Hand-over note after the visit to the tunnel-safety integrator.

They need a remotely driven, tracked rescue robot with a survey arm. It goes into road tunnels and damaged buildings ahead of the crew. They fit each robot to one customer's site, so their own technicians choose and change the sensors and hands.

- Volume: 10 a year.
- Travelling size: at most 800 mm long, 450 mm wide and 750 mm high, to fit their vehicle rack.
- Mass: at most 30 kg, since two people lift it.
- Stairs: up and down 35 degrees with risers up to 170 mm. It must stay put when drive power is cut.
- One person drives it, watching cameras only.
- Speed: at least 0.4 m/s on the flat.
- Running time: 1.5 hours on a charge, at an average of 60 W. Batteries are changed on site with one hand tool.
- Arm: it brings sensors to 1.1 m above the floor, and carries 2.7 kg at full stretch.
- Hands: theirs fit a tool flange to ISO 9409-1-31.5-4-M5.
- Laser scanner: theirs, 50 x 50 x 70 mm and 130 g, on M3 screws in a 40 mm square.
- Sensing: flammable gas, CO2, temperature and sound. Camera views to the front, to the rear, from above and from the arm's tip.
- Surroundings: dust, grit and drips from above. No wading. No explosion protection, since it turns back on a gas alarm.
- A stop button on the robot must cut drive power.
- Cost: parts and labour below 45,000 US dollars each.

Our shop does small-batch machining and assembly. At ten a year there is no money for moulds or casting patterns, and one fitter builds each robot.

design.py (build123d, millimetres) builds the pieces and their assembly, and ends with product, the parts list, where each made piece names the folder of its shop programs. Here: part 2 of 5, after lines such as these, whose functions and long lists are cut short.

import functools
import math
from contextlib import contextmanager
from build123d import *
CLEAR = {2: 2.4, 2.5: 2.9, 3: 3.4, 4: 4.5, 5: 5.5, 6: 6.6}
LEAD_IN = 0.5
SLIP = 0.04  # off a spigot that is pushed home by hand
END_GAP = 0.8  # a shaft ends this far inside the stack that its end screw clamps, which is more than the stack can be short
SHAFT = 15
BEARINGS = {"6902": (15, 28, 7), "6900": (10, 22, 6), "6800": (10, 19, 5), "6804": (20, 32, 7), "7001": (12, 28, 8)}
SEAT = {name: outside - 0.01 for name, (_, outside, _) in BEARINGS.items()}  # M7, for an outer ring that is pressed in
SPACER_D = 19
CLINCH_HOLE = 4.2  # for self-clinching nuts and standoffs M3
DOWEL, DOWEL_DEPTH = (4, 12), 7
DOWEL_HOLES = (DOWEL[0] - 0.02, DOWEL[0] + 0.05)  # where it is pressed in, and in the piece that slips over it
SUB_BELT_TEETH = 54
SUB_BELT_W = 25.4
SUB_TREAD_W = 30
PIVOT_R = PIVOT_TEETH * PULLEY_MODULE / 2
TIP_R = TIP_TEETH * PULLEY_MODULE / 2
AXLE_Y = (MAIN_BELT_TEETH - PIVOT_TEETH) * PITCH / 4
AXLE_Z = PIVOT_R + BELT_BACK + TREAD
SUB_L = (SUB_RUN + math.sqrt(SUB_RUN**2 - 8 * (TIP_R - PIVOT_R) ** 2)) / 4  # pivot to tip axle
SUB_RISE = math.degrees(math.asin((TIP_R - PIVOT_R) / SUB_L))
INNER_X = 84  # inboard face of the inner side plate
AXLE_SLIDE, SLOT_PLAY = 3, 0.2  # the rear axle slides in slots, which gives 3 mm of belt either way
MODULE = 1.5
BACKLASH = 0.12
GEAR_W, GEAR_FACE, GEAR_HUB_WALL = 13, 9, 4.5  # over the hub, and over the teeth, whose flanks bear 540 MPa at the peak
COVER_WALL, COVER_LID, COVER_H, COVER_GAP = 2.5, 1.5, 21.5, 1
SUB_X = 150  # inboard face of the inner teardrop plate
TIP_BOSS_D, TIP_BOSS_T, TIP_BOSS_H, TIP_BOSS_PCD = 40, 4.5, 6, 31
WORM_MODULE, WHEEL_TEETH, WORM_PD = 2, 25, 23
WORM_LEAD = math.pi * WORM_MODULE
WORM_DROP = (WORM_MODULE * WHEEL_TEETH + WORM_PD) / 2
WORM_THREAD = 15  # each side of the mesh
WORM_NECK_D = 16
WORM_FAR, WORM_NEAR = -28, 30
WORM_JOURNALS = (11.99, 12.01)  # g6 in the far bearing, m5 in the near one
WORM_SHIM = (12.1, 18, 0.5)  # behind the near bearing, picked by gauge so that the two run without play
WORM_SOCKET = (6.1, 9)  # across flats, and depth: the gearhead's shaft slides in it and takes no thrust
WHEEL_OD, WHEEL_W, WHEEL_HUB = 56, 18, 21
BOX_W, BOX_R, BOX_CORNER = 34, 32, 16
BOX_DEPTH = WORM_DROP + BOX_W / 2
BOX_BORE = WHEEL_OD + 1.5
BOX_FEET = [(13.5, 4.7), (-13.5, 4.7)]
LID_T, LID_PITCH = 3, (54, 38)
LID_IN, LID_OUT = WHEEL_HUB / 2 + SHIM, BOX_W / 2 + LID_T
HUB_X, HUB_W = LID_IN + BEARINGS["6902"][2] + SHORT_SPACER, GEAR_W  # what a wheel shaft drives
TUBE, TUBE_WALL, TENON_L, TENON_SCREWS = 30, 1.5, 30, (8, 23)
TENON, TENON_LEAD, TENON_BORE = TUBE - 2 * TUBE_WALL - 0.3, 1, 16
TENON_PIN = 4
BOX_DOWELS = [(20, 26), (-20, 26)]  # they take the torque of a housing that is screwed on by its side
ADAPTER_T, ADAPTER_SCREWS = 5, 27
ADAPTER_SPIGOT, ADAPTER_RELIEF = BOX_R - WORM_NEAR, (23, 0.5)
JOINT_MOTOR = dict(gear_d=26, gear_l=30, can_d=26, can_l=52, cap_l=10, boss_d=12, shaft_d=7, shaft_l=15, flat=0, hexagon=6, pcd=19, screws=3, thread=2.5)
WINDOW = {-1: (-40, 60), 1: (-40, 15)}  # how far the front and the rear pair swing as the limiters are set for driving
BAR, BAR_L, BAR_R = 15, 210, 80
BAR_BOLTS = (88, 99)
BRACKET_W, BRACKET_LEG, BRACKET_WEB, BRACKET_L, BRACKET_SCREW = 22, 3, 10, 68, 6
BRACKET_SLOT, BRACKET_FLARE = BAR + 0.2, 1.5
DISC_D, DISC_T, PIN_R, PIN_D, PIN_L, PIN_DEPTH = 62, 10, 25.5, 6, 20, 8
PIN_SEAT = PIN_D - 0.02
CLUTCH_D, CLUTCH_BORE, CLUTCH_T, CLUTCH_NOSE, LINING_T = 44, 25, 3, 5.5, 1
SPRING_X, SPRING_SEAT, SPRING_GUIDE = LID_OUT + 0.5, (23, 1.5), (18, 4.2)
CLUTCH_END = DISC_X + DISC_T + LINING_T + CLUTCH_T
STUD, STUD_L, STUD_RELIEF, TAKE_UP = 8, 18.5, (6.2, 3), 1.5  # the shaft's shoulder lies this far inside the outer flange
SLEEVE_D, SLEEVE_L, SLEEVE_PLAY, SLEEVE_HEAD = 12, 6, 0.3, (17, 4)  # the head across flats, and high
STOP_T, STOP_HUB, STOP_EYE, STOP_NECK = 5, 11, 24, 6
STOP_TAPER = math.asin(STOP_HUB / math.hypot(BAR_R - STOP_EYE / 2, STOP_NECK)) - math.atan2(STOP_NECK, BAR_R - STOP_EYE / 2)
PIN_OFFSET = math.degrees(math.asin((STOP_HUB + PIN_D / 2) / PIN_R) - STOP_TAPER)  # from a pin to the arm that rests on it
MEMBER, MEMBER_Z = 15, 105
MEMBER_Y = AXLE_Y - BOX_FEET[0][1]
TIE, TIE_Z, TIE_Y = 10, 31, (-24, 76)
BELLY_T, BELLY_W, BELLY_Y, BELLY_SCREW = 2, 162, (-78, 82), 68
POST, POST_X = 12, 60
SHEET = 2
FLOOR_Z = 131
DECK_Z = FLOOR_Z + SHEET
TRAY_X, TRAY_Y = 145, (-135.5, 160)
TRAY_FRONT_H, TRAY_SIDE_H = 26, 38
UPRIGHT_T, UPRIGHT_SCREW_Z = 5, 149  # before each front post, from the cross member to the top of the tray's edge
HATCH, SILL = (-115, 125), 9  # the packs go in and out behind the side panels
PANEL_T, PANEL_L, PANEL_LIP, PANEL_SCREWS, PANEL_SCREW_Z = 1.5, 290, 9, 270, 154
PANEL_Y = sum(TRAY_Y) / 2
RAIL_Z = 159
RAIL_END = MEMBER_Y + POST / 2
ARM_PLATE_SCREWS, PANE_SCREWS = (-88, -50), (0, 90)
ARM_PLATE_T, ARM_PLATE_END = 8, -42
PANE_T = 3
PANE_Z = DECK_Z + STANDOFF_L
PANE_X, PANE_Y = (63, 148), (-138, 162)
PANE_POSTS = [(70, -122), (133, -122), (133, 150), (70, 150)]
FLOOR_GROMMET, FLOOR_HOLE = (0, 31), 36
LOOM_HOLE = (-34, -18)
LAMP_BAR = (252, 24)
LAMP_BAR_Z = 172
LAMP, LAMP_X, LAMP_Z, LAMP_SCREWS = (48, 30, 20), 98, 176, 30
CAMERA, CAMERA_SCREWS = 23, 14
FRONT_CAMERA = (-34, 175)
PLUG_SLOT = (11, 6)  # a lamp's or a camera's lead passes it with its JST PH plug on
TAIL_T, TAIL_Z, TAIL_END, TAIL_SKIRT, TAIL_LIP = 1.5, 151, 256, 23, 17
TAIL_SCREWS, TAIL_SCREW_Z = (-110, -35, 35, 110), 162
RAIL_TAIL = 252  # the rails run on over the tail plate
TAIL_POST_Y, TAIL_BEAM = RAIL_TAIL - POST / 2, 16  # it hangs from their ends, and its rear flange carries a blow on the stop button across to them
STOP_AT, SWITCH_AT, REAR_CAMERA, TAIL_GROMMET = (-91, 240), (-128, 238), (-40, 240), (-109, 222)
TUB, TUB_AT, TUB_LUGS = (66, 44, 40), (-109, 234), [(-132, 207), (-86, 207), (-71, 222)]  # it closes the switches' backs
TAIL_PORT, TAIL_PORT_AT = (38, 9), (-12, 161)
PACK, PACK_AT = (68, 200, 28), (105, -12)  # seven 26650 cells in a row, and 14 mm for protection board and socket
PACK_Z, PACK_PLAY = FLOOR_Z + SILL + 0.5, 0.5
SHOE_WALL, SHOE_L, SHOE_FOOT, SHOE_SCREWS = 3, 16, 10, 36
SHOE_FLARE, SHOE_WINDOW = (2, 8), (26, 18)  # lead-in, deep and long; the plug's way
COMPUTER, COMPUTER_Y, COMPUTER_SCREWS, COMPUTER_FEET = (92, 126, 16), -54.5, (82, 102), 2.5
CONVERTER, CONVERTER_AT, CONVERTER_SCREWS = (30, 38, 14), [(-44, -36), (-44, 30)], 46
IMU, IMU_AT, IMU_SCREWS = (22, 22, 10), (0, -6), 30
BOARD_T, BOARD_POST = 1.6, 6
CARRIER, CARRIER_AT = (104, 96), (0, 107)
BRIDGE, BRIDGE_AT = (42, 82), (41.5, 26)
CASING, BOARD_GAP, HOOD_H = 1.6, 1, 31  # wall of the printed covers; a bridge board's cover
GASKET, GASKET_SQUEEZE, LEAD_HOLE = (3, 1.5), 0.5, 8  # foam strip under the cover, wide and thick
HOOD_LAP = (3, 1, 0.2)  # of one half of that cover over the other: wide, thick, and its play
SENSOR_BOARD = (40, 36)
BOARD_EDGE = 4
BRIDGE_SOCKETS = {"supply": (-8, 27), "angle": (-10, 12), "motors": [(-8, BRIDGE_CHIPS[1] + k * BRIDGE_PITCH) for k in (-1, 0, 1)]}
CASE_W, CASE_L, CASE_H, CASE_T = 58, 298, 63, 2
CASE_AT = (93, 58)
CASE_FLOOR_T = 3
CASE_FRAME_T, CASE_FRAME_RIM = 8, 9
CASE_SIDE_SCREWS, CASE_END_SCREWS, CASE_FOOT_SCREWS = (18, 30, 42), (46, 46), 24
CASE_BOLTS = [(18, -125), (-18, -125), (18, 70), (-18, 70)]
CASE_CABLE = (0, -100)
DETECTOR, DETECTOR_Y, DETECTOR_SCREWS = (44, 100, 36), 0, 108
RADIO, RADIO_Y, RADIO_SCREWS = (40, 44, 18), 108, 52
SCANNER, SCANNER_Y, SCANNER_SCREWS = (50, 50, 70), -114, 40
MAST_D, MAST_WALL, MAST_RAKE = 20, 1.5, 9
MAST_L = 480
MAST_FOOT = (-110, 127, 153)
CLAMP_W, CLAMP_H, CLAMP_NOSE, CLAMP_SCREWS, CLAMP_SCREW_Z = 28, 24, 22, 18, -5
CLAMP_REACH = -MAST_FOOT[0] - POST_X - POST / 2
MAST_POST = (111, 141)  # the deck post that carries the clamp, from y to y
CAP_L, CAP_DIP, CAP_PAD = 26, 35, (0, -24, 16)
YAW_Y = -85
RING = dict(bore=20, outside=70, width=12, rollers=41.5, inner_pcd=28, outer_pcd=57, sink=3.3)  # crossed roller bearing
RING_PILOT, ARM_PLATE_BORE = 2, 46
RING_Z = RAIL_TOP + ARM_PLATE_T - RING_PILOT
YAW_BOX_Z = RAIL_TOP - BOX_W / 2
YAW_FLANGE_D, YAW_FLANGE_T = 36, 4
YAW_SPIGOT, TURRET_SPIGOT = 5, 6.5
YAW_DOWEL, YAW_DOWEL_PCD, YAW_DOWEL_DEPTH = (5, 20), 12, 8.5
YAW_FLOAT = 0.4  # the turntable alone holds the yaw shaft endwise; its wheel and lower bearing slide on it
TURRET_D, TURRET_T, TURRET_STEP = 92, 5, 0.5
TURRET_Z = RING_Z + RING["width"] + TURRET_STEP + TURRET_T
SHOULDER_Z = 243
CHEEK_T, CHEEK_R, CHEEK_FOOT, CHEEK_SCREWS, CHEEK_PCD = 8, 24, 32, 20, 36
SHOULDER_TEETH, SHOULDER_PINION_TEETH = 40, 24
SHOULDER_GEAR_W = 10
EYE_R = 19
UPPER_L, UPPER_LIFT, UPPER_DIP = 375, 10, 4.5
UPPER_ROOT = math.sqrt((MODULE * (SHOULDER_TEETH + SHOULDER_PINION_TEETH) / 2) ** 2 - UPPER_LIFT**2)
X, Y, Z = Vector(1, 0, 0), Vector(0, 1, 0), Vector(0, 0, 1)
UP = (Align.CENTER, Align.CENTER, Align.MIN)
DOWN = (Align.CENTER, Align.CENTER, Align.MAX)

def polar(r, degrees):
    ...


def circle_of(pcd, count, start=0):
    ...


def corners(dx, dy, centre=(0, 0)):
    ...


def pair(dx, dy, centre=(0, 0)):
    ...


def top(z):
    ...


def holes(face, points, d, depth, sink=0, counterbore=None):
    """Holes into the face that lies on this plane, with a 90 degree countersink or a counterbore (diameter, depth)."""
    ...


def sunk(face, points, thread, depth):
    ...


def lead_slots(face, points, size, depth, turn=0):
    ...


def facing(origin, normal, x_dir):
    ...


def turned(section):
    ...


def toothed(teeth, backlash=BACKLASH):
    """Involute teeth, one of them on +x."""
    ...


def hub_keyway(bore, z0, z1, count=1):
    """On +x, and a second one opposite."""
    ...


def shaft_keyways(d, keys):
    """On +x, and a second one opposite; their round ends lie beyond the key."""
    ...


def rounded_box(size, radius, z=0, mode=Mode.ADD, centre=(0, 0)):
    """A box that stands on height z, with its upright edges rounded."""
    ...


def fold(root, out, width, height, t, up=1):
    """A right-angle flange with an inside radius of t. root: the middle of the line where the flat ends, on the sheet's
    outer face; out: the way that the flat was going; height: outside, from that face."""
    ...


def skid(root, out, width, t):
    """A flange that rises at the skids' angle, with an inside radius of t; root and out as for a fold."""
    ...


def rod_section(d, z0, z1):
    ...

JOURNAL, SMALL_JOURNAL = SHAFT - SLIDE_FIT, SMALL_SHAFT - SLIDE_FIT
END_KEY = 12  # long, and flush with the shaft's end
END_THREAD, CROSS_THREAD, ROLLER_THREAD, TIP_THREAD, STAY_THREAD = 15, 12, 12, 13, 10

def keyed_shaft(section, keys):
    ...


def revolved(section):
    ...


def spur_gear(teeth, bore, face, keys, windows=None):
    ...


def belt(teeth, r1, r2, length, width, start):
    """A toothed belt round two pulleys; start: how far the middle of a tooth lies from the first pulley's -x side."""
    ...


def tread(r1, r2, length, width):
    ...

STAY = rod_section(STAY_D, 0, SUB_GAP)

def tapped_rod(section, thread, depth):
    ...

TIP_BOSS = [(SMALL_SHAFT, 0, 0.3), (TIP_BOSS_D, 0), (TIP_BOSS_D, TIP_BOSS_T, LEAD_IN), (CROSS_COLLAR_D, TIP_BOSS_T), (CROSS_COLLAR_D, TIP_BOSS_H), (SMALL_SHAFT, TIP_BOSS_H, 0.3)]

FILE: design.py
def make_tip_boss():
    with BuildPart() as boss:
        revolve(turned(TIP_BOSS), Axis.Z)
        holes(top(TIP_BOSS_T), circle_of(TIP_BOSS_PCD, 4, 45), 3, TIP_BOSS_T)
    return boss.part


def make_plate_stay():
    return tapped_rod(STAY, 3, STAY_THREAD)


# A tooth of each pivot pulley points outward and level; the sub-crawler's belt takes its phase from that.
SUB_PHASE = PIVOT_R * math.radians(SUB_RISE)


def make_sub_belt():
    return belt(SUB_BELT_TEETH, PIVOT_R, TIP_R, SUB_L, SUB_BELT_W, SUB_PHASE)


def make_sub_tread():
    return tread(PIVOT_R, TIP_R, SUB_L, SUB_TREAD_W)


# ======== Worm gearbox: the wheel turns about x, the worm lies along y below it, and the motor is toward +y

LID_SCREWS = corners(*LID_PITCH)
WORM_SEAT, WORM_RELIEF = BEARINGS["7001"][1], 20


def housing_features():
    """Tenon for the tube, wheel room, worm bore and tapped holes."""
    with BuildPart(mode=Mode.PRIVATE) as tenon:
        with BuildSketch(Plane.ZX.offset(BOX_R)):
            RectangleRounded(TENON, TENON, 2)
        extrude(amount=TENON_L)
        chamfer(tenon.edges().group_by(Axis.Y)[-1], TENON_LEAD)
    add(tenon.part)
    holes(facing((0, BOX_R + TENON_L, 0), Y, X), [(0, 0)], TENON_BORE, TENON_L)
    holes(top(TENON / 2), [(0, BOX_R + s) for s in TENON_SCREWS], TENON_PIN, TENON)
    for way in (1, -1):
        side = facing((way * BOX_W / 2, 0, 0), X * way, Y)
        holes(side, [(0, 0)], BOX_BORE, BOX_W / 2, sink=BOX_BORE + 2 * LEAD_IN)
        holes(side, LID_SCREWS, 3, 10)
        holes(side, [(BOX_R + s, 0) for s in TENON_SCREWS], 4, BOX_W / 2)
    end = facing((0, BOX_R, -WORM_DROP), Y, X)
    holes(end, [(0, 0)], WORM_SEAT, BOX_R - WORM_FAR, sink=WORM_SEAT + 0.6)
    holes(end, [(0, 0)], WORM_RELIEF, BOX_R - WORM_FAR + 1)
    holes(end, corners(ADAPTER_SCREWS, ADAPTER_SCREWS), 3, 8)


def make_worm_housing():
    with BuildPart() as housing:
        with BuildSketch(Plane.YZ) as outline:
            Polygon((-BOX_R, -BOX_DEPTH), (BOX_R, -BOX_DEPTH), (BOX_R, BOX_R), (-BOX_R, BOX_R), align=None)
            fillet(outline.vertices().group_by(Axis.Y)[-1], BOX_CORNER)
            fillet(outline.vertices().group_by(Axis.Y)[0].sort_by(Axis.X)[0], 3)
        extrude(amount=BOX_W / 2, both=True)
        housing_features()
        holes(facing((0, 0, -BOX_DEPTH), -Z, -X), BOX_FEET, 3, 8.5)
        holes(facing((BOX_W / 2, 0, 0), X, Y), BOX_DOWELS, DOWEL_HOLES[0], DOWEL_DEPTH, sink=DOWEL_HOLES[0] + 0.6)
    return housing.part


def make_shoulder_housing():
    eye, seat, width = (-UPPER_ROOT, -UPPER_LIFT), SEAT["6902"], BEARINGS["6902"][2]
    with BuildPart() as housing:
        with BuildSketch(Plane.YZ) as outline:
            upper, lower = (Vector(eye) + Vector(polar(EYE_R, a)) for a in (155, 235))
            with BuildLine():
                Polyline(lower, (-BOX_R + 3, -BOX_DEPTH), (BOX_R, -BOX_DEPTH), (BOX_R, BOX_R), (-BOX_R + 3, BOX_R), upper)
                ThreePointArc(upper, (eye[0] - EYE_R, eye[1]), lower)
            make_face()
            fillet(outline.vertices().group_by(Axis.Y)[-1], BOX_CORNER)
        extrude(amount=BOX_W / 2, both=True)
        housing_features()
        for way in (1, -1):
            face = facing((way * BOX_W / 2, *eye), X * way, Y)
            holes(face, [(0, 0)], round(seat) - 3, BOX_W / 2)
            holes(face, [(0, 0)], seat, width, sink=seat + 2 * LEAD_IN)
    return housing.part


# The lid's z is the gearbox's x, and its x lies along the worm.
LID_SEAT = LID_IN + BEARINGS["6902"][2]
LID_SPIGOT = BOX_W / 2 - 2
LID_BLANK, LID_OPENING = 80, 25
GEARBOX_LID = [(SEAT["6902"], LID_IN, LEAD_IN), (34, LID_IN, LEAD_IN), (34, LID_SPIGOT), (BOX_BORE - SLIP, LID_SPIGOT, LEAD_IN), (BOX_BORE - SLIP, BOX_W / 2),
               (LID_BLANK, BOX_W / 2), (LID_BLANK, LID_OUT), (LID_OPENING, LID_OUT), (LID_OPENING, LID_SEAT), (SEAT["6902"], LID_SEAT)]


def make_gearbox_lid():
    with BuildPart() as lid:
        revolve(turned(GEARBOX_LID), Axis.Z)
        rounded_box((2 * BOX_R, 2 * BOX_R, LID_OUT), BOX_CORNER, mode=Mode.INTERSECT)
        sunk(top(LID_OUT), LID_SCREWS, 3, LID_T)
    return lid.part


WORM_OD = WORM_PD + 2 * WORM_MODULE
WORM_ROOT = WORM_PD - 2.5 * WORM_MODULE
FLANK = math.tan(math.radians(20))
WORM_TIP = WORM_LEAD / 2 - 2.5 * WORM_MODULE * FLANK + BACKLASH  # width at the groove's floor
WORM_SEATS = (WORM_FAR + BEARINGS["7001"][2], WORM_NEAR - BEARINGS["7001"][2] - WORM_SHIM[2])
WORM_BORE = 6
WORM = [(0, WORM_FAR), (WORM_JOURNALS[0], WORM_FAR, LEAD_IN), (WORM_JOURNALS[0], WORM_SEATS[0]), (WORM_NECK_D, WORM_SEATS[0]), (WORM_NECK_D, -WORM_THREAD), (WORM_OD, -WORM_THREAD),
        (WORM_OD, WORM_THREAD), (WORM_NECK_D, WORM_THREAD), (WORM_NECK_D, WORM_SEATS[1]), (WORM_JOURNALS[1], WORM_SEATS[1]), (WORM_JOURNALS[1], WORM_NEAR, LEAD_IN), (0, WORM_NEAR)]


def make_worm():
    depth = 2.25 * WORM_MODULE + 0.5
    flare = WORM_TIP / 2 + depth * FLANK
    groove = Wire.make_polygon([(WORM_ROOT / 2 + r, 0, z) for r, z in ((0, -WORM_TIP / 2), (depth, -flare), (depth, flare), (0, WORM_TIP / 2))])
    turn = Solid.sweep(groove, Wire([Edge.make_helix(WORM_LEAD, WORM_LEAD, WORM_PD / 2)]), is_frenet=True)
    with BuildPart() as worm:
        revolve(turned(WORM), Axis.Z)
        for k in range(-3, 3):
            add(turn.moved(Pos(0, 0, k * WORM_LEAD)), mode=Mode.SUBTRACT)
        holes(top(WORM_NEAR), [(0, 0)], WORM_BORE, WORM_NEAR - WORM_FAR)
        socket(WORM_SOCKET[0], WORM_NEAR, WORM_SOCKET[1])
    return worm.part


WHEEL_PLAY = 0.2
WHEEL_RECESS = [(26, WHEEL_HUB), (26, 3.5), (40, 3.5), (40, WHEEL_HUB)]


def wheel_gap(z):
    """What a hob of the worm's form cuts from the wheel at this distance from its middle."""
    pitch_r, hob = WORM_MODULE * WHEEL_TEETH / 2, WORM_OD / 2 + WORM_MODULE / 4
    threads = [hob - (hob - max(WORM_ROOT / 2, abs(z))) * k / 60 for k in range(60)]

    def flank(r, side):
        angles = []
        for rho in threads:
            height = WORM_DROP - math.sqrt(rho**2 - z**2)
            along = WORM_LEAD / 4 + WHEEL_PLAY / 2 - (rho - WORM_PD / 2) * FLANK + side * WORM_LEAD * math.asin(z / rho) / math.tau
            reach = math.sqrt(max(r**2 - height**2, 0))
            angles += [math.atan2(s, height) + (along - s) / pitch_r for s in (reach, -reach) if height <= r]
        return (*polar(r, side * math.degrees(max(angles))), z)

    root = WORM_DROP - math.sqrt(hob**2 - z**2) + 0.01
    radii = [root + (WHEEL_OD / 2 + 0.5 - root) * part for part in (0, 0.08, 0.25, 0.5, 0.75, 1)]
    return Wire.make_polygon([flank(r, 1) for r in radii] + [flank(r, -1) for r in radii[::-1]])


def make_worm_wheel():
    """A stock wheel, whose throat wraps the worm; a tooth lies on +x."""
    gap = Solid.make_loft([wheel_gap((WHEEL_W + 1) * k / 4) for k in range(-2, 3)])
    with BuildPart() as wheel:
        Cylinder(WHEEL_OD / 2, WHEEL_W)
        Torus(WORM_DROP, WORM_PD / 2 - WORM_MODULE, mode=Mode.SUBTRACT)
        with Locations(*[Rot(0, 0, (k + 0.5) * 360 / WHEEL_TEETH) for k in range(WHEEL_TEETH)]):
            add(gap, mode=Mode.SUBTRACT)
        Cylinder(WHEEL_RECESS[0][0] / 2, WHEEL_HUB)
        for side in (1, -1):
            revolve(turned([(d, side * z) for d, z in WHEEL_RECESS]), Axis.Z, mode=Mode.SUBTRACT)
            holes(facing((0, 0, side * WHEEL_HUB / 2), Z * side, X), [(0, 0)], SHAFT, WHEEL_HUB / 2, sink=SHAFT + 2 * LEAD_IN)
        hub_keyway(SHAFT, -WHEEL_HUB / 2, WHEEL_HUB / 2, 2)
    return wheel.part


WHEEL_END = HUB_X + HUB_W - END_GAP
WHEEL_SHAFT = rod_section(JOURNAL, -WHEEL_END, WHEEL_END)
WHEEL_KEYS = [(0, 20, 2), *[(side * (WHEEL_END - END_KEY / 2), END_KEY, 2) for side in (1, -1)]]


def make_wheel_shaft():
    return keyed_shaft(WHEEL_SHAFT, WHEEL_KEYS)


ADAPTER_HEADS = (5, ADAPTER_SPIGOT + 2.8)


def make_motor_adapter():
    """Its spigot pilots in the worm's bore, and bears on the near bearing's outer ring."""
    m = JOINT_MOTOR
    with BuildPart() as adapter:
        Cylinder((WORM_SEAT - SLIP) / 2, ADAPTER_SPIGOT, align=DOWN)
        chamfer(adapter.edges().group_by(Axis.Z)[0], 0.3)
        rounded_box((BOX_W, BOX_W, ADAPTER_T), 2)
        inside, through = facing((0, 0, -ADAPTER_SPIGOT), -Z, X), ADAPTER_SPIGOT + ADAPTER_T
        holes(inside, [(0, 0)], m["boss_d"], through, counterbore=ADAPTER_RELIEF)
        holes(inside, circle_of(m["pcd"], m["screws"]), CLEAR[m["thread"]], through, counterbore=ADAPTER_HEADS)
        holes(top(ADAPTER_T), corners(ADAPTER_SCREWS, ADAPTER_SCREWS), CLEAR[3], ADAPTER_T)
    return adapter.part


def link_tube(length):
    """Square tube between two worm housings, along x."""
    stations = [(end * (length / 2 - s), 0) for end in (1, -1) for s in TENON_SCREWS]
    with BuildPart() as tube:
        Box(length, TUBE, TUBE)
        Box(length, TUBE - 2 * TUBE_WALL, TUBE - 2 * TUBE_WALL, mode=Mode.SUBTRACT)
        holes(top(TUBE / 2), stations, CLEAR[4], TUBE)
        holes(facing((0, TUBE / 2, 0), Y, X), stations, TENON_PIN, TUBE)
    return tube.part


SPINE_L = 2 * (AXLE_Y - BOX_R)
UPPER_TUBE_L = UPPER_L - UPPER_ROOT - 2 * BOX_R


def make_spine_tube():
    return link_tube(SPINE_L)


def make_upper_arm_tube():
    return link_tube(UPPER_TUBE_L)


# ======== Swing limiters

STUD_ROOT = CLUTCH_END - TAKE_UP
STUD_END = STUD_ROOT + STUD_L
LIMITER_HALF = [(JOURNAL, STUD_ROOT, LEAD_IN), (STUD, STUD_ROOT), (STUD, STUD_END, 0.8), (0, STUD_END)]
LIMITER_SHAFT = [(d, -z, *edge) for d, z, *edge in LIMITER_HALF[::-1]] + LIMITER_HALF
CLUTCH_KEY = 16
LIMITER_KEYS = [WHEEL_KEYS[0], *[(side * (STUD_ROOT - CLUTCH_KEY / 2), CLUTCH_KEY, 2) for side in (1, -1)]]
SPRING_SLEEVE = [(SHAFT + 0.1, LID_SEAT, 0.3), (SPACER_D, LID_SEAT), (SPACER_D, SPRING_X - SPRING_SEAT[1]), (SPRING_SEAT[0], SPRING_X - SPRING_SEAT[1]), (SPRING_SEAT[0], SPRING_X),
                 (SPRING_GUIDE[0], SPRING_X), (SPRING_GUIDE[0], SPRING_X + SPRING_GUIDE[1], 0.3), (SHAFT + 0.1, SPRING_X + SPRING_GUIDE[1], 0.3)]
CLUTCH_FLANGE = [(SHAFT, 0, LEAD_IN), (CLUTCH_D, 0, LEAD_IN), (CLUTCH_D, CLUTCH_T), (CLUTCH_BORE - 0.1, CLUTCH_T), (CLUTCH_BORE - 0.1, CLUTCH_T + CLUTCH_NOSE, LEAD_IN), (SHAFT, CLUTCH_T + CLUTCH_NOSE, LEAD_IN)]
PIN_DISC = [(CLUTCH_BORE, 0, LEAD_IN), (DISC_D, 0, LEAD_IN), (DISC_D, DISC_T, LEAD_IN), (CLUTCH_BORE, DISC_T, LEAD_IN)]
PINS = {end: [polar(PIN_R, side * ((high - low) / 2 + PIN_OFFSET)) for side in (1, -1)] for end, (low, high) in WINDOW.items()}
SLEEVE_END = SLEEVE_L + SLEEVE_HEAD[1]
PIVOT_SLEEVE = [(STUD, 0), (SLEEVE_D - SLEEVE_PLAY, 0, 0.3), (SLEEVE_D - SLEEVE_PLAY, SLEEVE_L), (SPACER_D, SLEEVE_L), (SPACER_D, SLEEVE_END, LEAD_IN), (STUD, SLEEVE_END)]


def make_limiter_shaft():
    """Each end is a threaded stud, with a relief at its root."""
    neck, width = STUD_RELIEF
    with BuildPart() as shaft:
        revolve(turned(LIMITER_SHAFT), Axis.Z)
        for z in (STUD_ROOT, -STUD_ROOT - width):
            revolve(turned([(neck, z), (STUD, z), (STUD, z + width), (neck, z + width)]), Axis.Z, mode=Mode.SUBTRACT)
        shaft_keyways(SHAFT, LIMITER_KEYS)
    return shaft.part


def make_spring_sleeve():
    """It bears on the wheel bearing's inner ring, and seats and centres the disc springs."""
    return revolved(SPRING_SLEEVE)


def make_clutch_flange():
    with BuildPart() as flange:
        revolve(turned(CLUTCH_FLANGE), Axis.Z)
        hub_keyway(SHAFT, 0, CLUTCH_T + CLUTCH_NOSE, 2)
    return flange.part


def make_pin_disc():
    """The front limiter's pins go into the wider pair of holes, the rear one's into the narrower."""
    with BuildPart() as disc:
        revolve(turned(PIN_DISC), Axis.Z)
        holes(top(DISC_T), PINS[-1] + PINS[1], PIN_SEAT, PIN_DEPTH, sink=PIN_SEAT + 0.6)
    return disc.part


def make_pivot_sleeve():
    """The clutch's adjusting nut; the stop arm swings on its shank."""
    with BuildPart() as nut:
        revolve(turned(PIVOT_SLEEVE), Axis.Z)
        with BuildSketch():
            RegularPolygon(SLEEVE_HEAD[0] / 2, 6, major_radius=False)
        extrude(amount=SLEEVE_END, mode=Mode.INTERSECT)
    return nut.part


def make_stop_arm():
    """Its pivot is a slot, since the rear pair's axle moves as the main belts are tensioned."""
    touch = polar(STOP_HUB, 90 - math.degrees(STOP_TAPER))
    neck = BAR_R - STOP_EYE / 2
    with BuildPart() as arm:
        with BuildSketch():
            with BuildLine():
                Polyline(touch, (neck, STOP_NECK), (neck, -STOP_NECK), (touch[0], -touch[1]))
                ThreePointArc((touch[0], -touch[1]), (-STOP_HUB, 0), touch)
            make_face()
            with Locations((BAR_R, 0)):
                RectangleRounded(STOP_EYE, STOP_EYE, 4)
                Rectangle(BAR + 0.5, BAR + 0.5, mode=Mode.SUBTRACT)
            SlotCenterToCenter(AXLE_SLIDE, SLEEVE_D, mode=Mode.SUBTRACT)
        extrude(amount=STOP_T)
    return arm.part


def make_crossbar():
    with BuildPart() as bar:
        Box(BAR_L, BAR, BAR)
        holes(top(BAR / 2), [(end * x, 0) for end in (1, -1) for x in BAR_BOLTS], CLEAR[4], BAR)
    return bar.part


BRACKET_H = BRACKET_SLOT + 2 * BRACKET_LEG


def make_bar_bracket():
    with BuildPart() as bracket:
        with BuildSketch() as outline:
            Rectangle(BRACKET_L, BRACKET_H, align=(Align.MIN, Align.CENTER))
            with Locations((BRACKET_WEB, 0)):
                RectangleRounded(2 * BRACKET_L, BRACKET_SLOT, 5, align=(Align.MIN, Align.CENTER), mode=Mode.SUBTRACT)
            chamfer(outline.vertices().group_by(Axis.X)[-1].sort_by(Axis.Y)[1:3], BRACKET_FLARE)
        extrude(amount=BRACKET_W / 2, both=True)
        holes(facing((0, 0, 0), -X, Z), pair(2 * BRACKET_SCREW, 0), 4, BRACKET_WEB + 1)
        holes(facing((0, BRACKET_H / 2, 0), Y, X), [(SUB_X - x, 0) for x in BAR_BOLTS], CLEAR[4], BRACKET_H)
    return bracket.part


# ======== Frame and deck

NOTCH, NOTCH_W = AXLE_Z + BOX_DEPTH - MEMBER_Z, BOX_W + 0.2
MEMBER_FRONT = -MEMBER_Y - MEMBER / 2
UPRIGHT_STEP = MEMBER_FRONT - TRAY_Y[0]
UPRIGHT_NUTS = pair(2 * POST_X, 0, (0, UPRIGHT_SCREW_Z))


def make_cross_member():
    with BuildPart() as bar:
        Box(2 * INNER_X, MEMBER, MEMBER, align=UP)
        Box(NOTCH_W, MEMBER, NOTCH, align=UP, mode=Mode.SUBTRACT)
        holes(top(MEMBER), pair(2 * POST_X, 0), 5, MEMBER)
        holes(top(MEMBER), [(x, 0) for x, _ in BOX_FEET], CLEAR[3], MEMBER, counterbore=(6, 3.2))
        holes(facing((0, -MEMBER / 2, MEMBER / 2), -Y, X), pair(2 * POST_X, 0), 4, MEMBER / 2)
        for side in (1, -1):
            holes(facing((side * INNER_X, 0, MEMBER / 2), X * side, Y), [(0, 0)], 5, 16)
    return bar.part


def make_tie_bar():
    with BuildPart() as bar:
        Box(2 * INNER_X, TIE, TIE, align=UP)
        holes(top(TIE), pair(2 * BELLY_SCREW, 0), 4, TIE)
        for side in (1, -1):
            holes(facing((side * INNER_X, 0, TIE / 2), X * side, Y), [(0, 0)], 4, 12)
    return bar.part


def board_holes(size, centre=(0, 0)):
    return corners(size[0] - 2 * BOARD_EDGE, size[1] - 2 * BOARD_EDGE, centre)


BELLY_BOLTS = [(side * BELLY_SCREW, y) for side in (1, -1) for y in TIE_Y]
BRIDGES = {side: Location((side * BRIDGE_AT[0], BRIDGE_AT[1], TIE_Z), (0, 0, 90 - 90 * side)) for side in (1, -1)}
BELLY_STANDOFFS = [p for side in (1, -1) for p in board_holes(BRIDGE, (side * BRIDGE_AT[0], BRIDGE_AT[1]))]
BELLY_NOSE_W = 2 * (INNER_X - COVER_H - 2)


def make_belly_plate():
    front, rear = BELLY_Y
    with BuildPart() as plate:
        with BuildSketch():
            half = [(BELLY_NOSE_W / 2, front), (BELLY_NOSE_W / 2, TIE_Y[0] - 14), (BELLY_W / 2, TIE_Y[0] - 8), (BELLY_W / 2, rear)]
            Polygon(*half, *[(-x, y) for x, y in half[::-1]], align=None)
        extrude(amount=BELLY_T)
        skid((0, front, 0), -Y, BELLY_NOSE_W, BELLY_T)
        skid((0, rear, 0), Y, BELLY_W, BELLY_T)
        holes(top(BELLY_T), BELLY_BOLTS, CLEAR[4], BELLY_T)
        holes(top(BELLY_T), BELLY_STANDOFFS, CLINCH_HOLE, BELLY_T)
    return plate.part


HOOD_INSIDE = [size + 2 * BOARD_GAP for size in BRIDGE]
HOOD_SEAM = BRIDGE_SOCKETS["supply"][0]
HOOD_LEADS = [(HOOD_SEAM, y) for _, y in (BRIDGE_SOCKETS["supply"], BRIDGE_SOCKETS["angle"], *BRIDGE_SOCKETS["motors"])]

def hood_half(keep):
    """A bridge board's cover parts along its leads, and closes round them when they are plugged in.
    z = 0 is the belly plate. The board's screws go through the pillars, and press the rim into the gasket."""
    rim, board_top = GASKET[1] - GASKET_SQUEEZE, BOARD_POST + BOARD_T
    rounded_box((*[size + 2 * CASING for size in HOOD_INSIDE], HOOD_H - rim), 2 + CASING, rim)
    rounded_box((*HOOD_INSIDE, HOOD_H - CASING), 2, mode=Mode.SUBTRACT)
    with Locations(*[(x, y, board_top) for x, y in board_holes(BRIDGE)]):
        Cylinder(3.3, HOOD_H - board_top, align=UP)
    holes(top(HOOD_H), board_holes(BRIDGE), CLEAR[3], HOOD_H)
    holes(top(HOOD_H), HOOD_LEADS, LEAD_HOLE, CASING)
    split(bisect_by=Plane.YZ.offset(HOOD_SEAM), keep=keep)


def make_bridge_cover():
    with BuildPart() as cover:
        hood_half(Keep.TOP)
    return cover.part


def make_socket_cover():
    """The narrow half. Beyond the grommets it laps over the wide one."""
    (lap, t, play), end = HOOD_LAP, HOOD_INSIDE[1] / 2 + CASING
    start = BRIDGE_SOCKETS["supply"][1] + LEAD_HOLE / 2 + 2.5
    with BuildPart() as cover:
        hood_half(Keep.BOTTOM)
        for way, gap in ((-1, 0), (1, play)):
            with BuildSketch(Plane.YZ.offset(HOOD_SEAM)):
                Polygon((end + gap, GASKET[1]), (end + play + t, GASKET[1]), (end + play + t, HOOD_H + play + t), (start, HOOD_H + play + t), (start, HOOD_H + gap), (end + gap, HOOD_H + gap), align=None)
                mirror(about=Plane.YZ)
            extrude(amount=lap, dir=X * way)
    return cover.part


def post(length):
    with BuildPart() as block:
        Box(POST, POST, length, align=UP)
        holes(top(length), [(0, 0)], CLEAR[5], length)
    return block.part


def make_lower_post():
    return post(FLOOR_Z - MEMBER_Z - MEMBER)


def make_tail_post():
    return post(RAIL_Z - TAIL_Z - TAIL_T)


def make_upper_post():
    return post(RAIL_Z - DECK_Z)


def make_front_upright():
    """Its y is the robot's z. The foot lies on the cross member, at z = 0; above it the bar is stepped for the tray's edge."""
    height = FLOOR_Z + TRAY_FRONT_H - MEMBER_Z
    with BuildPart() as bar:
        with Locations((0, MEMBER_Z + height / 2, 0)):
            Box(POST, height, UPRIGHT_T, align=UP)
        with Locations((0, FLOOR_Z + height / 2, 0)):
            Box(POST, height, UPRIGHT_STEP, align=UP, mode=Mode.SUBTRACT)
        holes(top(UPRIGHT_T), [(0, MEMBER_Z + MEMBER / 2)], CLEAR[4], UPRIGHT_T)
        holes(top(UPRIGHT_T), [(0, UPRIGHT_SCREW_Z)], CLEAR[3], UPRIGHT_T)
    return bar.part


CLAMP_BOLTS = [(MAST_FOOT[1] + v.X, MAST_FOOT[2] + v.Y) for v in (Vector(p).rotate(Axis.Z, -MAST_RAKE) for p in pair(CLAMP_SCREWS, 0, (0, CLAMP_SCREW_Z)))]


def make_mast_post():
    """An upper post, drawn out to take the mast's clamp. Its y is the robot's."""
    height = RAIL_Z - DECK_Z
    with BuildPart() as block:
        with Locations((0, sum(MAST_POST) / 2, 0)):
            Box(POST, MAST_POST[1] - MAST_POST[0], height, align=UP)
        holes(top(height), [(0, MEMBER_Y)], CLEAR[5], height)
        holes(facing((POST / 2, 0, -DECK_Z), X, Y), CLAMP_BOLTS, CLEAR[5], POST)
    return block.part


def make_deck_rail():
    with BuildPart() as rail:
        with Locations((0, (RAIL_TAIL - RAIL_END) / 2, 0)):
            Box(POST, RAIL_END + RAIL_TAIL, POST, align=UP)
        holes(top(POST), [(0, TAIL_POST_Y)], 5, POST)
        holes(top(POST), pair(0, 2 * MEMBER_Y), CLEAR[5], POST)
        holes(top(POST), [(0, y) for y in ARM_PLATE_SCREWS + PANE_SCREWS], 4, POST)
    return rail.part


def both_sides(points):
    return [(side * x, y) for side in (1, -1) for x, y in points]


SHOE_Y = PACK[1] / 2 + PACK_PLAY + SHOE_WALL + SHOE_FOOT / 2
POSTS = corners(2 * POST_X, 2 * MEMBER_Y)
TRAY_NUTS = both_sides(corners(SHOE_SCREWS, 2 * SHOE_Y, PACK_AT)) + pair(IMU_SCREWS, 0, IMU_AT) + [p for centre in CONVERTER_AT for p in pair(0, CONVERTER_SCREWS, centre)]
PANEL_NUTS = pair(PANEL_SCREWS, 0, (PANEL_Y, PANEL_SCREW_Z))
TRAY_FLAT = (TRAY_X - 2 * SHEET, TRAY_Y[0] + 2 * SHEET, TRAY_Y[1] - 2 * SHEET)
TRAY_RELIEF = 1
LAMP_BAR_BOLTS = both_sides([(LAMP_X, FLOOR_Z + 17), (30, FLOOR_Z + 17)])


def rail_notches(z):
    """The rails pass the upright flanges of tray and tail plate; z: the height of the piece's origin."""
    with Locations(*[(side * POST_X, TRAY_Y[1], RAIL_Z - 0.5 - z) for side in (1, -1)]):
        Box(POST + 1, 4 * SHEET, POST, align=UP, mode=Mode.SUBTRACT)


def make_deck_tray():
    x, front, rear = TRAY_FLAT
    with BuildPart() as tray:
        with Locations((0, (front + rear) / 2, 0)):
            Box(2 * x, rear - front, SHEET, align=UP)
        fold((0, front, 0), -Y, 2 * (x - TRAY_RELIEF), TRAY_FRONT_H, SHEET)
        fold((0, rear, 0), Y, 2 * (x - TRAY_RELIEF), TRAY_SIDE_H, SHEET)
        for side in (1, -1):
            fold((side * x, (front + rear) / 2, 0), X * side, rear - front - 2 * TRAY_RELIEF, TRAY_SIDE_H, SHEET)
        with BuildSketch(Plane.YZ):
            with Locations((sum(HATCH) / 2, SILL + TRAY_SIDE_H / 2)):
                RectangleRounded(HATCH[1] - HATCH[0], TRAY_SIDE_H, 2)
        extrude(amount=TRAY_X, both=True, mode=Mode.SUBTRACT)
        floor = top(SHEET)
        holes(floor, POSTS, CLEAR[5], SHEET)
        holes(floor, corners(*COMPUTER_SCREWS, (0, COMPUTER_Y)) + both_sides(PANE_POSTS), CLEAR[3], SHEET)
        holes(floor, TRAY_NUTS + board_holes(CARRIER, CARRIER_AT), CLINCH_HOLE, SHEET)
        holes(floor, [FLOOR_GROMMET], FLOOR_HOLE, SHEET)
        holes(facing((TRAY_X, 0, -FLOOR_Z), X, Y), PANEL_NUTS, CLINCH_HOLE, 2 * TRAY_X)
        holes(facing((0, TRAY_Y[0], -FLOOR_Z), -Y, X), LAMP_BAR_BOLTS, CLEAR[3], SHEET)
        holes(facing((0, TRAY_Y[0], -FLOOR_Z), -Y, X), UPRIGHT_NUTS, CLINCH_HOLE, SHEET)
        holes(facing((0, TRAY_Y[1], -FLOOR_Z), Y, X), [(x, -TAIL_SCREW_Z) for x in TAIL_SCREWS], CLINCH_HOLE, SHEET)
        lead_slots(facing((0, TRAY_Y[1] - SHEET, -FLOOR_Z), -Y, X), [TAIL_PORT_AT], TAIL_PORT, SHEET)
        rail_notches(FLOOR_Z)
    return tray.part


PANEL_FOOT = FLOOR_Z - PANEL_T - 0.5


def make_side_panel():
    """Its y is the robot's z, and z = 0 is its outside. The lip goes under the deck, and keeps it straight against the foam pads."""
    flat = PANEL_FOOT + 2 * PANEL_T
    with BuildPart() as panel:
        with BuildSketch() as outline:
            with Locations((0, flat)):
                Rectangle(PANEL_L, FLOOR_Z + TRAY_SIDE_H - flat, align=(Align.CENTER, Align.MIN))
            fillet(outline.vertices().group_by(Axis.Y)[-1], 2)
        extrude(amount=PANEL_T)
        fold((0, flat, 0), -Y, PANEL_L, PANEL_LIP, PANEL_T)
        holes(top(PANEL_T), pair(PANEL_SCREWS, 0, (0, PANEL_SCREW_Z)), CLEAR[3], PANEL_T)
    return panel.part


def make_lamp_bar():
    """Its y is the robot's z. Four tabs reach down behind the tray's front edge."""
    with BuildPart() as bar:
        with BuildSketch():
            with Locations((0, LAMP_BAR_Z)):
                RectangleRounded(*LAMP_BAR, 2)
            with Locations(*[(x, z + 6) for x, z in LAMP_BAR_BOLTS]):
                RectangleRounded(16, 26, 2)
        extrude(amount=SHEET)
        face = top(SHEET)
        holes(face, LAMP_BAR_BOLTS, CLINCH_HOLE, SHEET)
        holes(face, both_sides(pair(LAMP_SCREWS, 0, (LAMP_X, LAMP_Z))) + pair(CAMERA_SCREWS, 0, FRONT_CAMERA), CLEAR[3], SHEET)
        lead_slots(face, [(LAMP_X, LAMP_Z), (-LAMP_X, LAMP_Z), FRONT_CAMERA], PLUG_SLOT, SHEET, 90)
    return bar.part


ARM_PLATE_BOLTS = both_sides([(POST_X, y) for y in ARM_PLATE_SCREWS])
PANE_BOLTS = both_sides([(POST_X, y) for y in PANE_SCREWS])
ARM_PLATE_NOTCH = (FRONT_CAMERA[0], -RAIL_END)


RING_SCREWS = circle_of(RING["outer_pcd"], 6, 30)
YAW_SCREWS, YAW_HEADS = [(x, YAW_Y + y) for y, x in corners(*LID_PITCH)], (6, RING_PILOT + 3.2)


def make_arm_plate():
    """The turntable lies in its recess, over the heads of the screws that hold the yaw gearbox."""
    with BuildPart() as plate:
        with BuildSketch():
            with Locations((0, (ARM_PLATE_END - RAIL_END) / 2)):
                RectangleRounded(2 * POST_X + POST, ARM_PLATE_END + RAIL_END, 3)
            with Locations(ARM_PLATE_NOTCH):
                RectangleRounded(26, 24, 3, mode=Mode.SUBTRACT)
        extrude(amount=ARM_PLATE_T)
        face = top(ARM_PLATE_T)
        holes(face, [(0, YAW_Y)], ARM_PLATE_BORE, ARM_PLATE_T, counterbore=(RING["outside"] + SLIP, RING_PILOT))
        holes(face, YAW_SCREWS, CLEAR[3], ARM_PLATE_T, counterbore=YAW_HEADS)
        holes(face, [(-x, YAW_Y + y) for y, x in BOX_DOWELS], DOWEL_HOLES[1], ARM_PLATE_T)
        holes(face, [(x, YAW_Y + y) for x, y in RING_SCREWS], 3, ARM_PLATE_T)
        holes(face, both_sides([(POST_X, -MEMBER_Y)]), CLEAR[5], ARM_PLATE_T)
        holes(face, ARM_PLATE_BOLTS, CLEAR[4], ARM_PLATE_T)
    return plate.part


def pane(x0, x1, y0, y1):
    rounded_box((x1 - x0, y1 - y0, PANE_T), 4, centre=((x0 + x1) / 2, (y0 + y1) / 2))


def make_centre_pane():
    """The arm's loom lies in an open slot, so the pane comes off without it."""
    with BuildPart() as lid:
        pane(-POST_X - POST / 2, POST_X + POST / 2, ARM_PLATE_END + 1, TRAY_Y[1] - 4)
        with BuildSketch():
            with Locations(*both_sides([(POST_X + POST / 2, MEMBER_Y)])):
                SlotCenterToCenter(POST, 10)
            with Locations((LOOM_HOLE[0], ARM_PLATE_END)):
                SlotCenterToCenter(2 * (LOOM_HOLE[1] - ARM_PLATE_END), 20, rotation=90)
        extrude(amount=PANE_T, mode=Mode.SUBTRACT)
        holes(top(PANE_T), PANE_BOLTS, CLEAR[4], PANE_T)
    return lid.part


CASE_UNIT_SCREWS = pair(0, DETECTOR_SCREWS, (0, DETECTOR_Y)) + pair(0, RADIO_SCREWS, (0, RADIO_Y))


def in_case(points):
    return [(CASE_AT[0] + x, CASE_AT[1] + y) for x, y in points]


def make_left_pane():
    with BuildPart() as lid:
        pane(*PANE_X, *PANE_Y)
        holes(top(PANE_T), PANE_POSTS + in_case(CASE_BOLTS + CASE_UNIT_SCREWS), CLEAR[3], PANE_T)
        holes(top(PANE_T), in_case([CASE_CABLE]), 14, PANE_T)
    return lid.part


def make_right_pane():
    mast = MAST_FOOT[1] + (PANE_Z + PANE_T / 2 - MAST_FOOT[2]) * math.tan(math.radians(MAST_RAKE))
    with BuildPart() as lid:
        pane(-PANE_X[1], -PANE_X[0], *PANE_Y)
        holes(top(PANE_T), [(-x, y) for x, y in PANE_POSTS], CLEAR[3], PANE_T)
        holes(top(PANE_T), [(MAST_FOOT[0], mast)], MAST_D + 2, PANE_T)
    return lid.part


TAIL_FLAT = (TRAY_X - 2 * TAIL_T, TRAY_Y[1] + 2 * TAIL_T)
TAIL_SKIRT_Y = (TRAY_Y[1] + 28, TAIL_END - TRAY_RELIEF)  # clear of the rear crossbar's swing
TAIL_POSTS = pair(2 * POST_X, 0, (0, TAIL_POST_Y))


def make_tail_plate():
    x, front = TAIL_FLAT
    with BuildPart() as plate:
        with Locations((0, (front + TAIL_END) / 2, 0)):
            Box(2 * x, TAIL_END - front, TAIL_T, align=UP)
        fold((0, front, 0), -Y, 2 * x, TAIL_LIP, TAIL_T)
        fold((0, TAIL_END, TAIL_T), Y, 2 * (x - TRAY_RELIEF), TAIL_BEAM, TAIL_T, up=-1)
        for side in (1, -1):
            fold((side * x, sum(TAIL_SKIRT_Y) / 2, TAIL_T), X * side, TAIL_SKIRT_Y[1] - TAIL_SKIRT_Y[0], TAIL_SKIRT, TAIL_T, up=-1)
        face = top(TAIL_T)
        holes(face, TAIL_POSTS, CLEAR[5], TAIL_T)
        holes(face, [STOP_AT], 16.2, TAIL_T)
        holes(face, [SWITCH_AT], 12.2, TAIL_T)
        holes(face, [TAIL_GROMMET], 14, TAIL_T)
        holes(face, pair(CAMERA_SCREWS, 0, REAR_CAMERA) + TUB_LUGS, CLEAR[3], TAIL_T)
        holes(facing((0, TRAY_Y[1] + TAIL_T, 0), Y, X), [(x, TAIL_Z - TAIL_SCREW_Z) for x in TAIL_SCREWS], CLEAR[3], TAIL_T)
        lead_slots(facing((0, TRAY_Y[1], -TAIL_Z), -Y, X), [TAIL_PORT_AT], TAIL_PORT, TAIL_T)
        rail_notches(TAIL_Z)
    return plate.part


TUB_LUG_T = 3


def make_switch_tub():
    """It hangs under z = 0, the tail plate."""
    inside = [size - 2 * CASING for size in TUB[:2]]
    with BuildPart() as tub:
        rounded_box(TUB, 2 + CASING, -TUB[2], centre=TUB_AT)
        for lug in TUB_LUGS:
            rounded_box((12, 12, TUB_LUG_T), 1, -TUB_LUG_T, centre=lug)
        rounded_box((*inside, TUB[2]), 2, CASING - TUB[2], Mode.SUBTRACT, TUB_AT)
        holes(top(0), TUB_LUGS, CLEAR[3], TUB_LUG_T)
    return tub.part


def make_battery_shoe():
    """It guides one end of a pack, which lies toward -y and slides out toward +x with its plug in. The mouth is flared."""
    width, floor, height = PACK[0], PACK_Z - DECK_Z, PACK[2] + PACK_PLAY
    flare, lead = SHOE_FLARE
    with BuildPart() as shoe:
        with Locations((-SHOE_WALL / 2, (SHOE_WALL - SHOE_L) / 2, 0)):
            Box(width + SHOE_WALL, SHOE_L + SHOE_WALL, floor + height + SHOE_WALL, align=UP)
        with Locations((0, SHOE_WALL + SHOE_FOOT / 2, 0)):
            Box(SHOE_SCREWS + 12, SHOE_FOOT, 4, align=UP)
        for x, grow in ((-width / 2, 0), (width / 2 - lead, 0), (width / 2, flare)):
            with BuildSketch(facing((x, -SHOE_L, floor + height / 2), X, Y)):
                Rectangle(2 * (SHOE_L + grow), height + 2 * grow)
        loft(ruled=True, mode=Mode.SUBTRACT)
        with Locations((-SHOE_WINDOW[0] / 2, 0, floor + PACK[2] / 2)):
            Box(width, 4 * SHOE_WALL, SHOE_WINDOW[1], align=(Align.MIN, Align.CENTER, Align.CENTER), mode=Mode.SUBTRACT)
        holes(top(4), pair(SHOE_SCREWS, 0, (0, SHOE_WALL + SHOE_FOOT / 2)), CLEAR[3], 4)
    return shoe.part


def make_mirrored_battery_shoe():
    with BuildPart() as shoe:
        add(make_battery_shoe().mirror(Plane.YZ))
    return shoe.part


def board(size):
    with BuildPart() as pcb:
        rounded_box((*size, BOARD_T), 2)
        holes(top(BOARD_T), board_holes(size), 3.2, BOARD_T)
    return pcb.part


def make_carrier_board():
    return board(CARRIER)


def make_bridge_board():
    return board(BRIDGE)


def make_sensor_board():
    return board(SENSOR_BOARD)


# ======== White case and mast

CASE_INSIDE = (CASE_W - 2 * CASE_T, CASE_H - CASE_T)
CASE_FRAME_Y = CASE_L / 2 - CASE_T - CASE_FRAME_T / 2
CASE_VENTS = [(-CASE_L / 2 + 190 + 8 * k, 34) for k in range(5)]  # far side, for the gas detector
SCANNER_CABLE = (0, SCANNER_Y + 38)
CASE_WINDOWS = [(-73, 24), (0, 90)]  # middle and length; the pane closes them


def make_case_floor():
    with BuildPart() as plate:
        rounded_box((CASE_W, CASE_L, CASE_FLOOR_T), 1)
        for y, length in CASE_WINDOWS:
            rounded_box((CASE_W - 20, length, CASE_FLOOR_T), 4, mode=Mode.SUBTRACT, centre=(0, y))
        face = top(CASE_FLOOR_T)
        holes(face, CASE_BOLTS, CLEAR[3], CASE_FLOOR_T)
        holes(face, [CASE_CABLE], 20, CASE_FLOOR_T)  # wider than the pane's hole, so the leads touch only plastic
        holes(face, [(PANE_POSTS[3][0] - CASE_AT[0], PANE_POSTS[3][1] - CASE_AT[1])], 7, CASE_FLOOR_T)
        holes(face, CASE_UNIT_SCREWS, 3, CASE_FLOOR_T)
        sunk(facing((0, 0, 0), -Z, X), corners(CASE_FOOT_SCREWS, 2 * CASE_FRAME_Y), 3, CASE_FLOOR_T)
    return plate.part


def make_case_hood():
    """Plastic, to let the radio through. Drawn open side up."""
    length = CASE_L - 2 * CASE_T
    with BuildPart() as hood:
        Box(CASE_W - 4 * CASE_T, length, CASE_T, align=UP)
        for side in (1, -1):
            fold((side * (CASE_W / 2 - 2 * CASE_T), 0, 0), X * side, length, CASE_H, CASE_T)
        holes(facing((CASE_W / 2, 0, 0), X, Y), [(y, CASE_H - z) for y in (CASE_FRAME_Y, -CASE_FRAME_Y) for z in CASE_SIDE_SCREWS], CLEAR[3], CASE_W)
        holes(top(CASE_T), corners(SCANNER_SCREWS, SCANNER_SCREWS, (0, SCANNER_Y)), CLEAR[3], CASE_T)
        holes(top(CASE_T), [SCANNER_CABLE], 12, CASE_T)
        with BuildSketch(facing((CASE_W / 2, 0, 0), X, Y)):
            with Locations(*CASE_VENTS):
                SlotOverall(26, 3, rotation=90)
        extrude(amount=-CASE_T, mode=Mode.SUBTRACT)
    return hood.part


def make_case_frame():
    width, height = CASE_INSIDE
    with BuildPart() as frame:
        with BuildSketch() as outline:
            Rectangle(width, height, align=(Align.CENTER, Align.MIN))
            fillet(outline.vertices().group_by(Axis.Y)[-1], 2)
            with Locations((0, height / 2)):
                RectangleRounded(width - 2 * CASE_FRAME_RIM, height - 2 * CASE_FRAME_RIM, 5, mode=Mode.SUBTRACT)
        extrude(amount=CASE_FRAME_T / 2, both=True)
        holes(top(CASE_FRAME_T / 2), corners(*CASE_END_SCREWS, (0, height / 2)), 3, CASE_FRAME_T)
        holes(facing((0, 0, 0), -Y, X), pair(CASE_FOOT_SCREWS, 0), 3, CASE_FRAME_RIM)
        for side in (1, -1):
            holes(facing((side * width / 2, 0, 0), X * side, Y), [(z, 0) for z in CASE_SIDE_SCREWS], 3, CASE_FRAME_RIM)
    return frame.part


def make_case_end():
    with BuildPart() as plate:
        with BuildSketch() as outline:
            Rectangle(CASE_W, CASE_H, align=(Align.CENTER, Align.MIN))
            fillet(outline.vertices().group_by(Axis.Y)[-1], 2 * CASE_T)
        extrude(amount=CASE_T)
        holes(top(CASE_T), corners(*CASE_END_SCREWS, (0, CASE_INSIDE[1] / 2)), CLEAR[3], CASE_T)
    return plate.part


MAST_PIN = MAST_L - 12


def make_mast():
    with BuildPart() as tube:
        Cylinder(MAST_D / 2, MAST_L, align=UP)
        Cylinder(MAST_D / 2 - MAST_WALL, MAST_L, align=UP, mode=Mode.SUBTRACT)
        holes(facing((MAST_D / 2, 0, MAST_PIN), X, Y), [(0, 0)], CLEAR[3], MAST_D)
    return tube.part


CLAMP_SLIT = 3
CLAMP_PINCH = -MAST_D / 2 - 6


def clamp_outline():
    with BuildSketch(mode=Mode.PRIVATE) as outline:
        with Locations(((CLAMP_REACH - CLAMP_NOSE) / 2, 0)):
            Rectangle(CLAMP_NOSE + CLAMP_REACH, CLAMP_W)
        fillet(outline.vertices().group_by(Axis.X)[0], 2)
    return outline.face()


def make_mast_clamp():
    with BuildPart() as clamp:
        with BuildSketch():
            add(clamp_outline())
            Circle(MAST_D / 2, mode=Mode.SUBTRACT)
            Rectangle(CLAMP_NOSE, CLAMP_SLIT, align=(Align.MAX, Align.CENTER), mode=Mode.SUBTRACT)
        extrude(amount=CLAMP_H / 2, both=True)
        holes(facing((CLAMP_REACH, 0, CLAMP_SCREW_Z), X, Y), pair(CLAMP_SCREWS, 0), 5, 13)
        holes(facing((CLAMP_PINCH, -CLAMP_W / 2, 0), -Y, X), [(0, 0)], CLEAR[4], CLAMP_W / 2)
        holes(facing((CLAMP_PINCH, CLAMP_W / 2, 0), Y, X), [(0, 0)], 4, CLAMP_W / 2)
    return clamp.part


CAP_FACE = facing(CAP_PAD, (0, *polar(1, 180 + CAP_DIP)), X)
CAP_D, CAP_SPOT = MAST_D + 7, 0.75


def make_mast_cap():
    """The mast ends at z = 0; the overhead camera looks forward and down from the pad."""
    with BuildPart() as cap:
        with Locations((0, 0, -CAP_L + 4)):
            Cylinder(CAP_D / 2, CAP_L, align=UP)
        with Locations(CAP_FACE.location):
            Box(CAP_D, CAMERA + 3, 4, align=DOWN)
        with BuildSketch(Plane.YZ):
            foot = CAP_FACE.from_local_coords((0, -CAMERA / 2 - 1, -2))
            Polygon((foot.Y, foot.Z), (-MAST_D / 2 + 2, -10), (-MAST_D / 2 + 2, 4), (foot.Y, foot.Z + 3), align=None)
        extrude(amount=8, both=True)
        holes(facing((0, 0, 4 - CAP_L), -Z, X), [(0, 0)], MAST_D + 0.5, CAP_L - 4)
        holes(top(4), [(0, 0)], 10, 4)
        holes(CAP_FACE, pair(CAMERA_SCREWS, 0), CLEAR[3], 4)
        lead_slots(CAP_FACE, [(0, 0)], PLUG_SLOT, 4, 90)
        for side in (1, -1):
            holes(facing((side * CAP_D / 2, 0, MAST_PIN - MAST_L), X * side, Y), [(0, 0)], CLEAR[3], CAP_D / 2, counterbore=(8, CAP_SPOT))
    return cap.part


# ======== Arm

# The yaw shaft's z is measured from the wheel's middle.
YAW_TOP = RING_Z - YAW_BOX_Z
YAW_SHOULDER = WHEEL_HUB / 2 + YAW_FLOAT
YAW_SHAFT = [(0, -LID_SEAT), (JOURNAL, -LID_SEAT, 1), (JOURNAL, YAW_SHOULDER), (SPACER_D, YAW_SHOULDER), (SPACER_D, YAW_TOP - YAW_FLANGE_T), (YAW_FLANGE_D, YAW_TOP - YAW_FLANGE_T),
             (YAW_FLANGE_D, YAW_TOP), (RING["bore"] - SLIP, YAW_TOP), (RING["bore"] - SLIP, YAW_TOP + YAW_SPIGOT, LEAD_IN), (0, YAW_TOP + YAW_SPIGOT)]
YAW_DOWELS, YAW_DOWEL_SEAT = circle_of(YAW_DOWEL_PCD, 4, 45), YAW_DOWEL[0] - 0.02
PILOT_RING = [(40, -3, LEAD_IN), (BOX_BORE - SLIP, -3, LEAD_IN), (BOX_BORE - SLIP, 0), (ARM_PLATE_BORE + 0.06, 0), (ARM_PLATE_BORE + 0.06, 4, LEAD_IN), (40, 4, LEAD_IN)]


def make_yaw_shaft():
    with BuildPart() as shaft:
        revolve(turned(YAW_SHAFT), Axis.Z)
        sunk(facing((0, 0, YAW_TOP - YAW_FLANGE_T), -Z, X), circle_of(RING["inner_pcd"], 6), 3, YAW_FLANGE_T)
        holes(top(YAW_TOP + YAW_SPIGOT), YAW_DOWELS, YAW_DOWEL_SEAT, YAW_DOWEL_DEPTH)
        shaft_keyways(SHAFT, WHEEL_KEYS[:1])
    return shaft.part


def make_pilot_ring():
    """Pressed into the arm plate, it centres the yaw gearbox under the turntable."""
    return revolved(PILOT_RING)


CHEEK_X = HUB_X + HUB_W
TURRET_FEET = corners(2 * CHEEK_X + CHEEK_T, CHEEK_SCREWS)
TURRET_HUB = TURRET_T + TURRET_STEP + TURRET_SPIGOT
TURRET_DISC = [(0, -TURRET_HUB), (RING["bore"] - SLIP, -TURRET_HUB, LEAD_IN), (RING["bore"] - SLIP, -TURRET_T - TURRET_STEP), (YAW_FLANGE_D, -TURRET_T - TURRET_STEP),
               (YAW_FLANGE_D, -TURRET_T), (TURRET_D, -TURRET_T), (TURRET_D, 0, LEAD_IN), (0, 0)]


def make_turret_disc():
    with BuildPart() as disc:
        revolve(turned(TURRET_DISC), Axis.Z)
        sunk(top(0), circle_of(RING["inner_pcd"], 6), 3, TURRET_T + TURRET_STEP)
        sunk(facing((0, 0, -TURRET_T), -Z, X), TURRET_FEET, 4, TURRET_T)
        holes(top(0), YAW_DOWELS, YAW_DOWEL_SEAT, TURRET_HUB)
    return disc.part


CHEEK_H = SHOULDER_Z - TURRET_Z


def make_turret_cheek():
    with BuildPart() as cheek:
        with BuildSketch():
            with BuildLine():
                a, b = polar(CHEEK_R, -12), polar(CHEEK_R, 192)
                Polyline(b, (-CHEEK_FOOT / 2, -CHEEK_H), (CHEEK_FOOT / 2, -CHEEK_H), a)
                ThreePointArc(a, (0, CHEEK_R), b)
            make_face()
        extrude(amount=CHEEK_T)
        holes(top(CHEEK_T), [(0, 0)], SHAFT, CHEEK_T)
        holes(top(CHEEK_T), circle_of(CHEEK_PCD, 4, 45), CLEAR[4], CHEEK_T)
        holes(facing((0, -CHEEK_H, CHEEK_T / 2), -Y, X), pair(CHEEK_SCREWS, 0), 4, 14)
    return cheek.part


SHOULDER_NOSE, SHOULDER_WINDOW = CHEEK_X - BOX_W / 2, 13
SHOULDER_GEAR = [(SHAFT, 0, LEAD_IN), (MODULE * (SHOULDER_TEETH + 2), 0), (MODULE * (SHOULDER_TEETH + 2), SHOULDER_GEAR_W), (SPACER_D, SHOULDER_GEAR_W), (SPACER_D, SHOULDER_NOSE), (SHAFT, SHOULDER_NOSE, LEAD_IN)]
SHOULDER_AXLE = rod_section(JOURNAL, END_GAP - CHEEK_X - CHEEK_T, CHEEK_X + CHEEK_T - END_GAP)


def make_shoulder_gear():
    with BuildPart() as gear:
        extrude(toothed(SHOULDER_TEETH), amount=SHOULDER_GEAR_W, dir=Z)
        Cylinder(SPACER_D / 2, SHOULDER_NOSE, align=UP)
        holes(top(SHOULDER_NOSE), [(0, 0)], SHAFT, SHOULDER_NOSE, sink=SHAFT + 2 * LEAD_IN)
        holes(facing((0, 0, 0), -Z, X), [(0, 0)], SHAFT, 1, sink=SHAFT + 2 * LEAD_IN)
        holes(top(SHOULDER_GEAR_W), circle_of(CHEEK_PCD, 4, 45), 4, SHOULDER_GEAR_W)
        holes(top(SHOULDER_GEAR_W), circle_of(CHEEK_PCD, 4), SHOULDER_WINDOW, SHOULDER_GEAR_W)
    return gear.part


def make_shoulder_pinion():
    return spur_gear(SHOULDER_PINION_TEETH, SHAFT, GEAR_W, 2)


GUARD_SCREWS = LID_SCREWS[:2]  # the lid's two on the motor's side
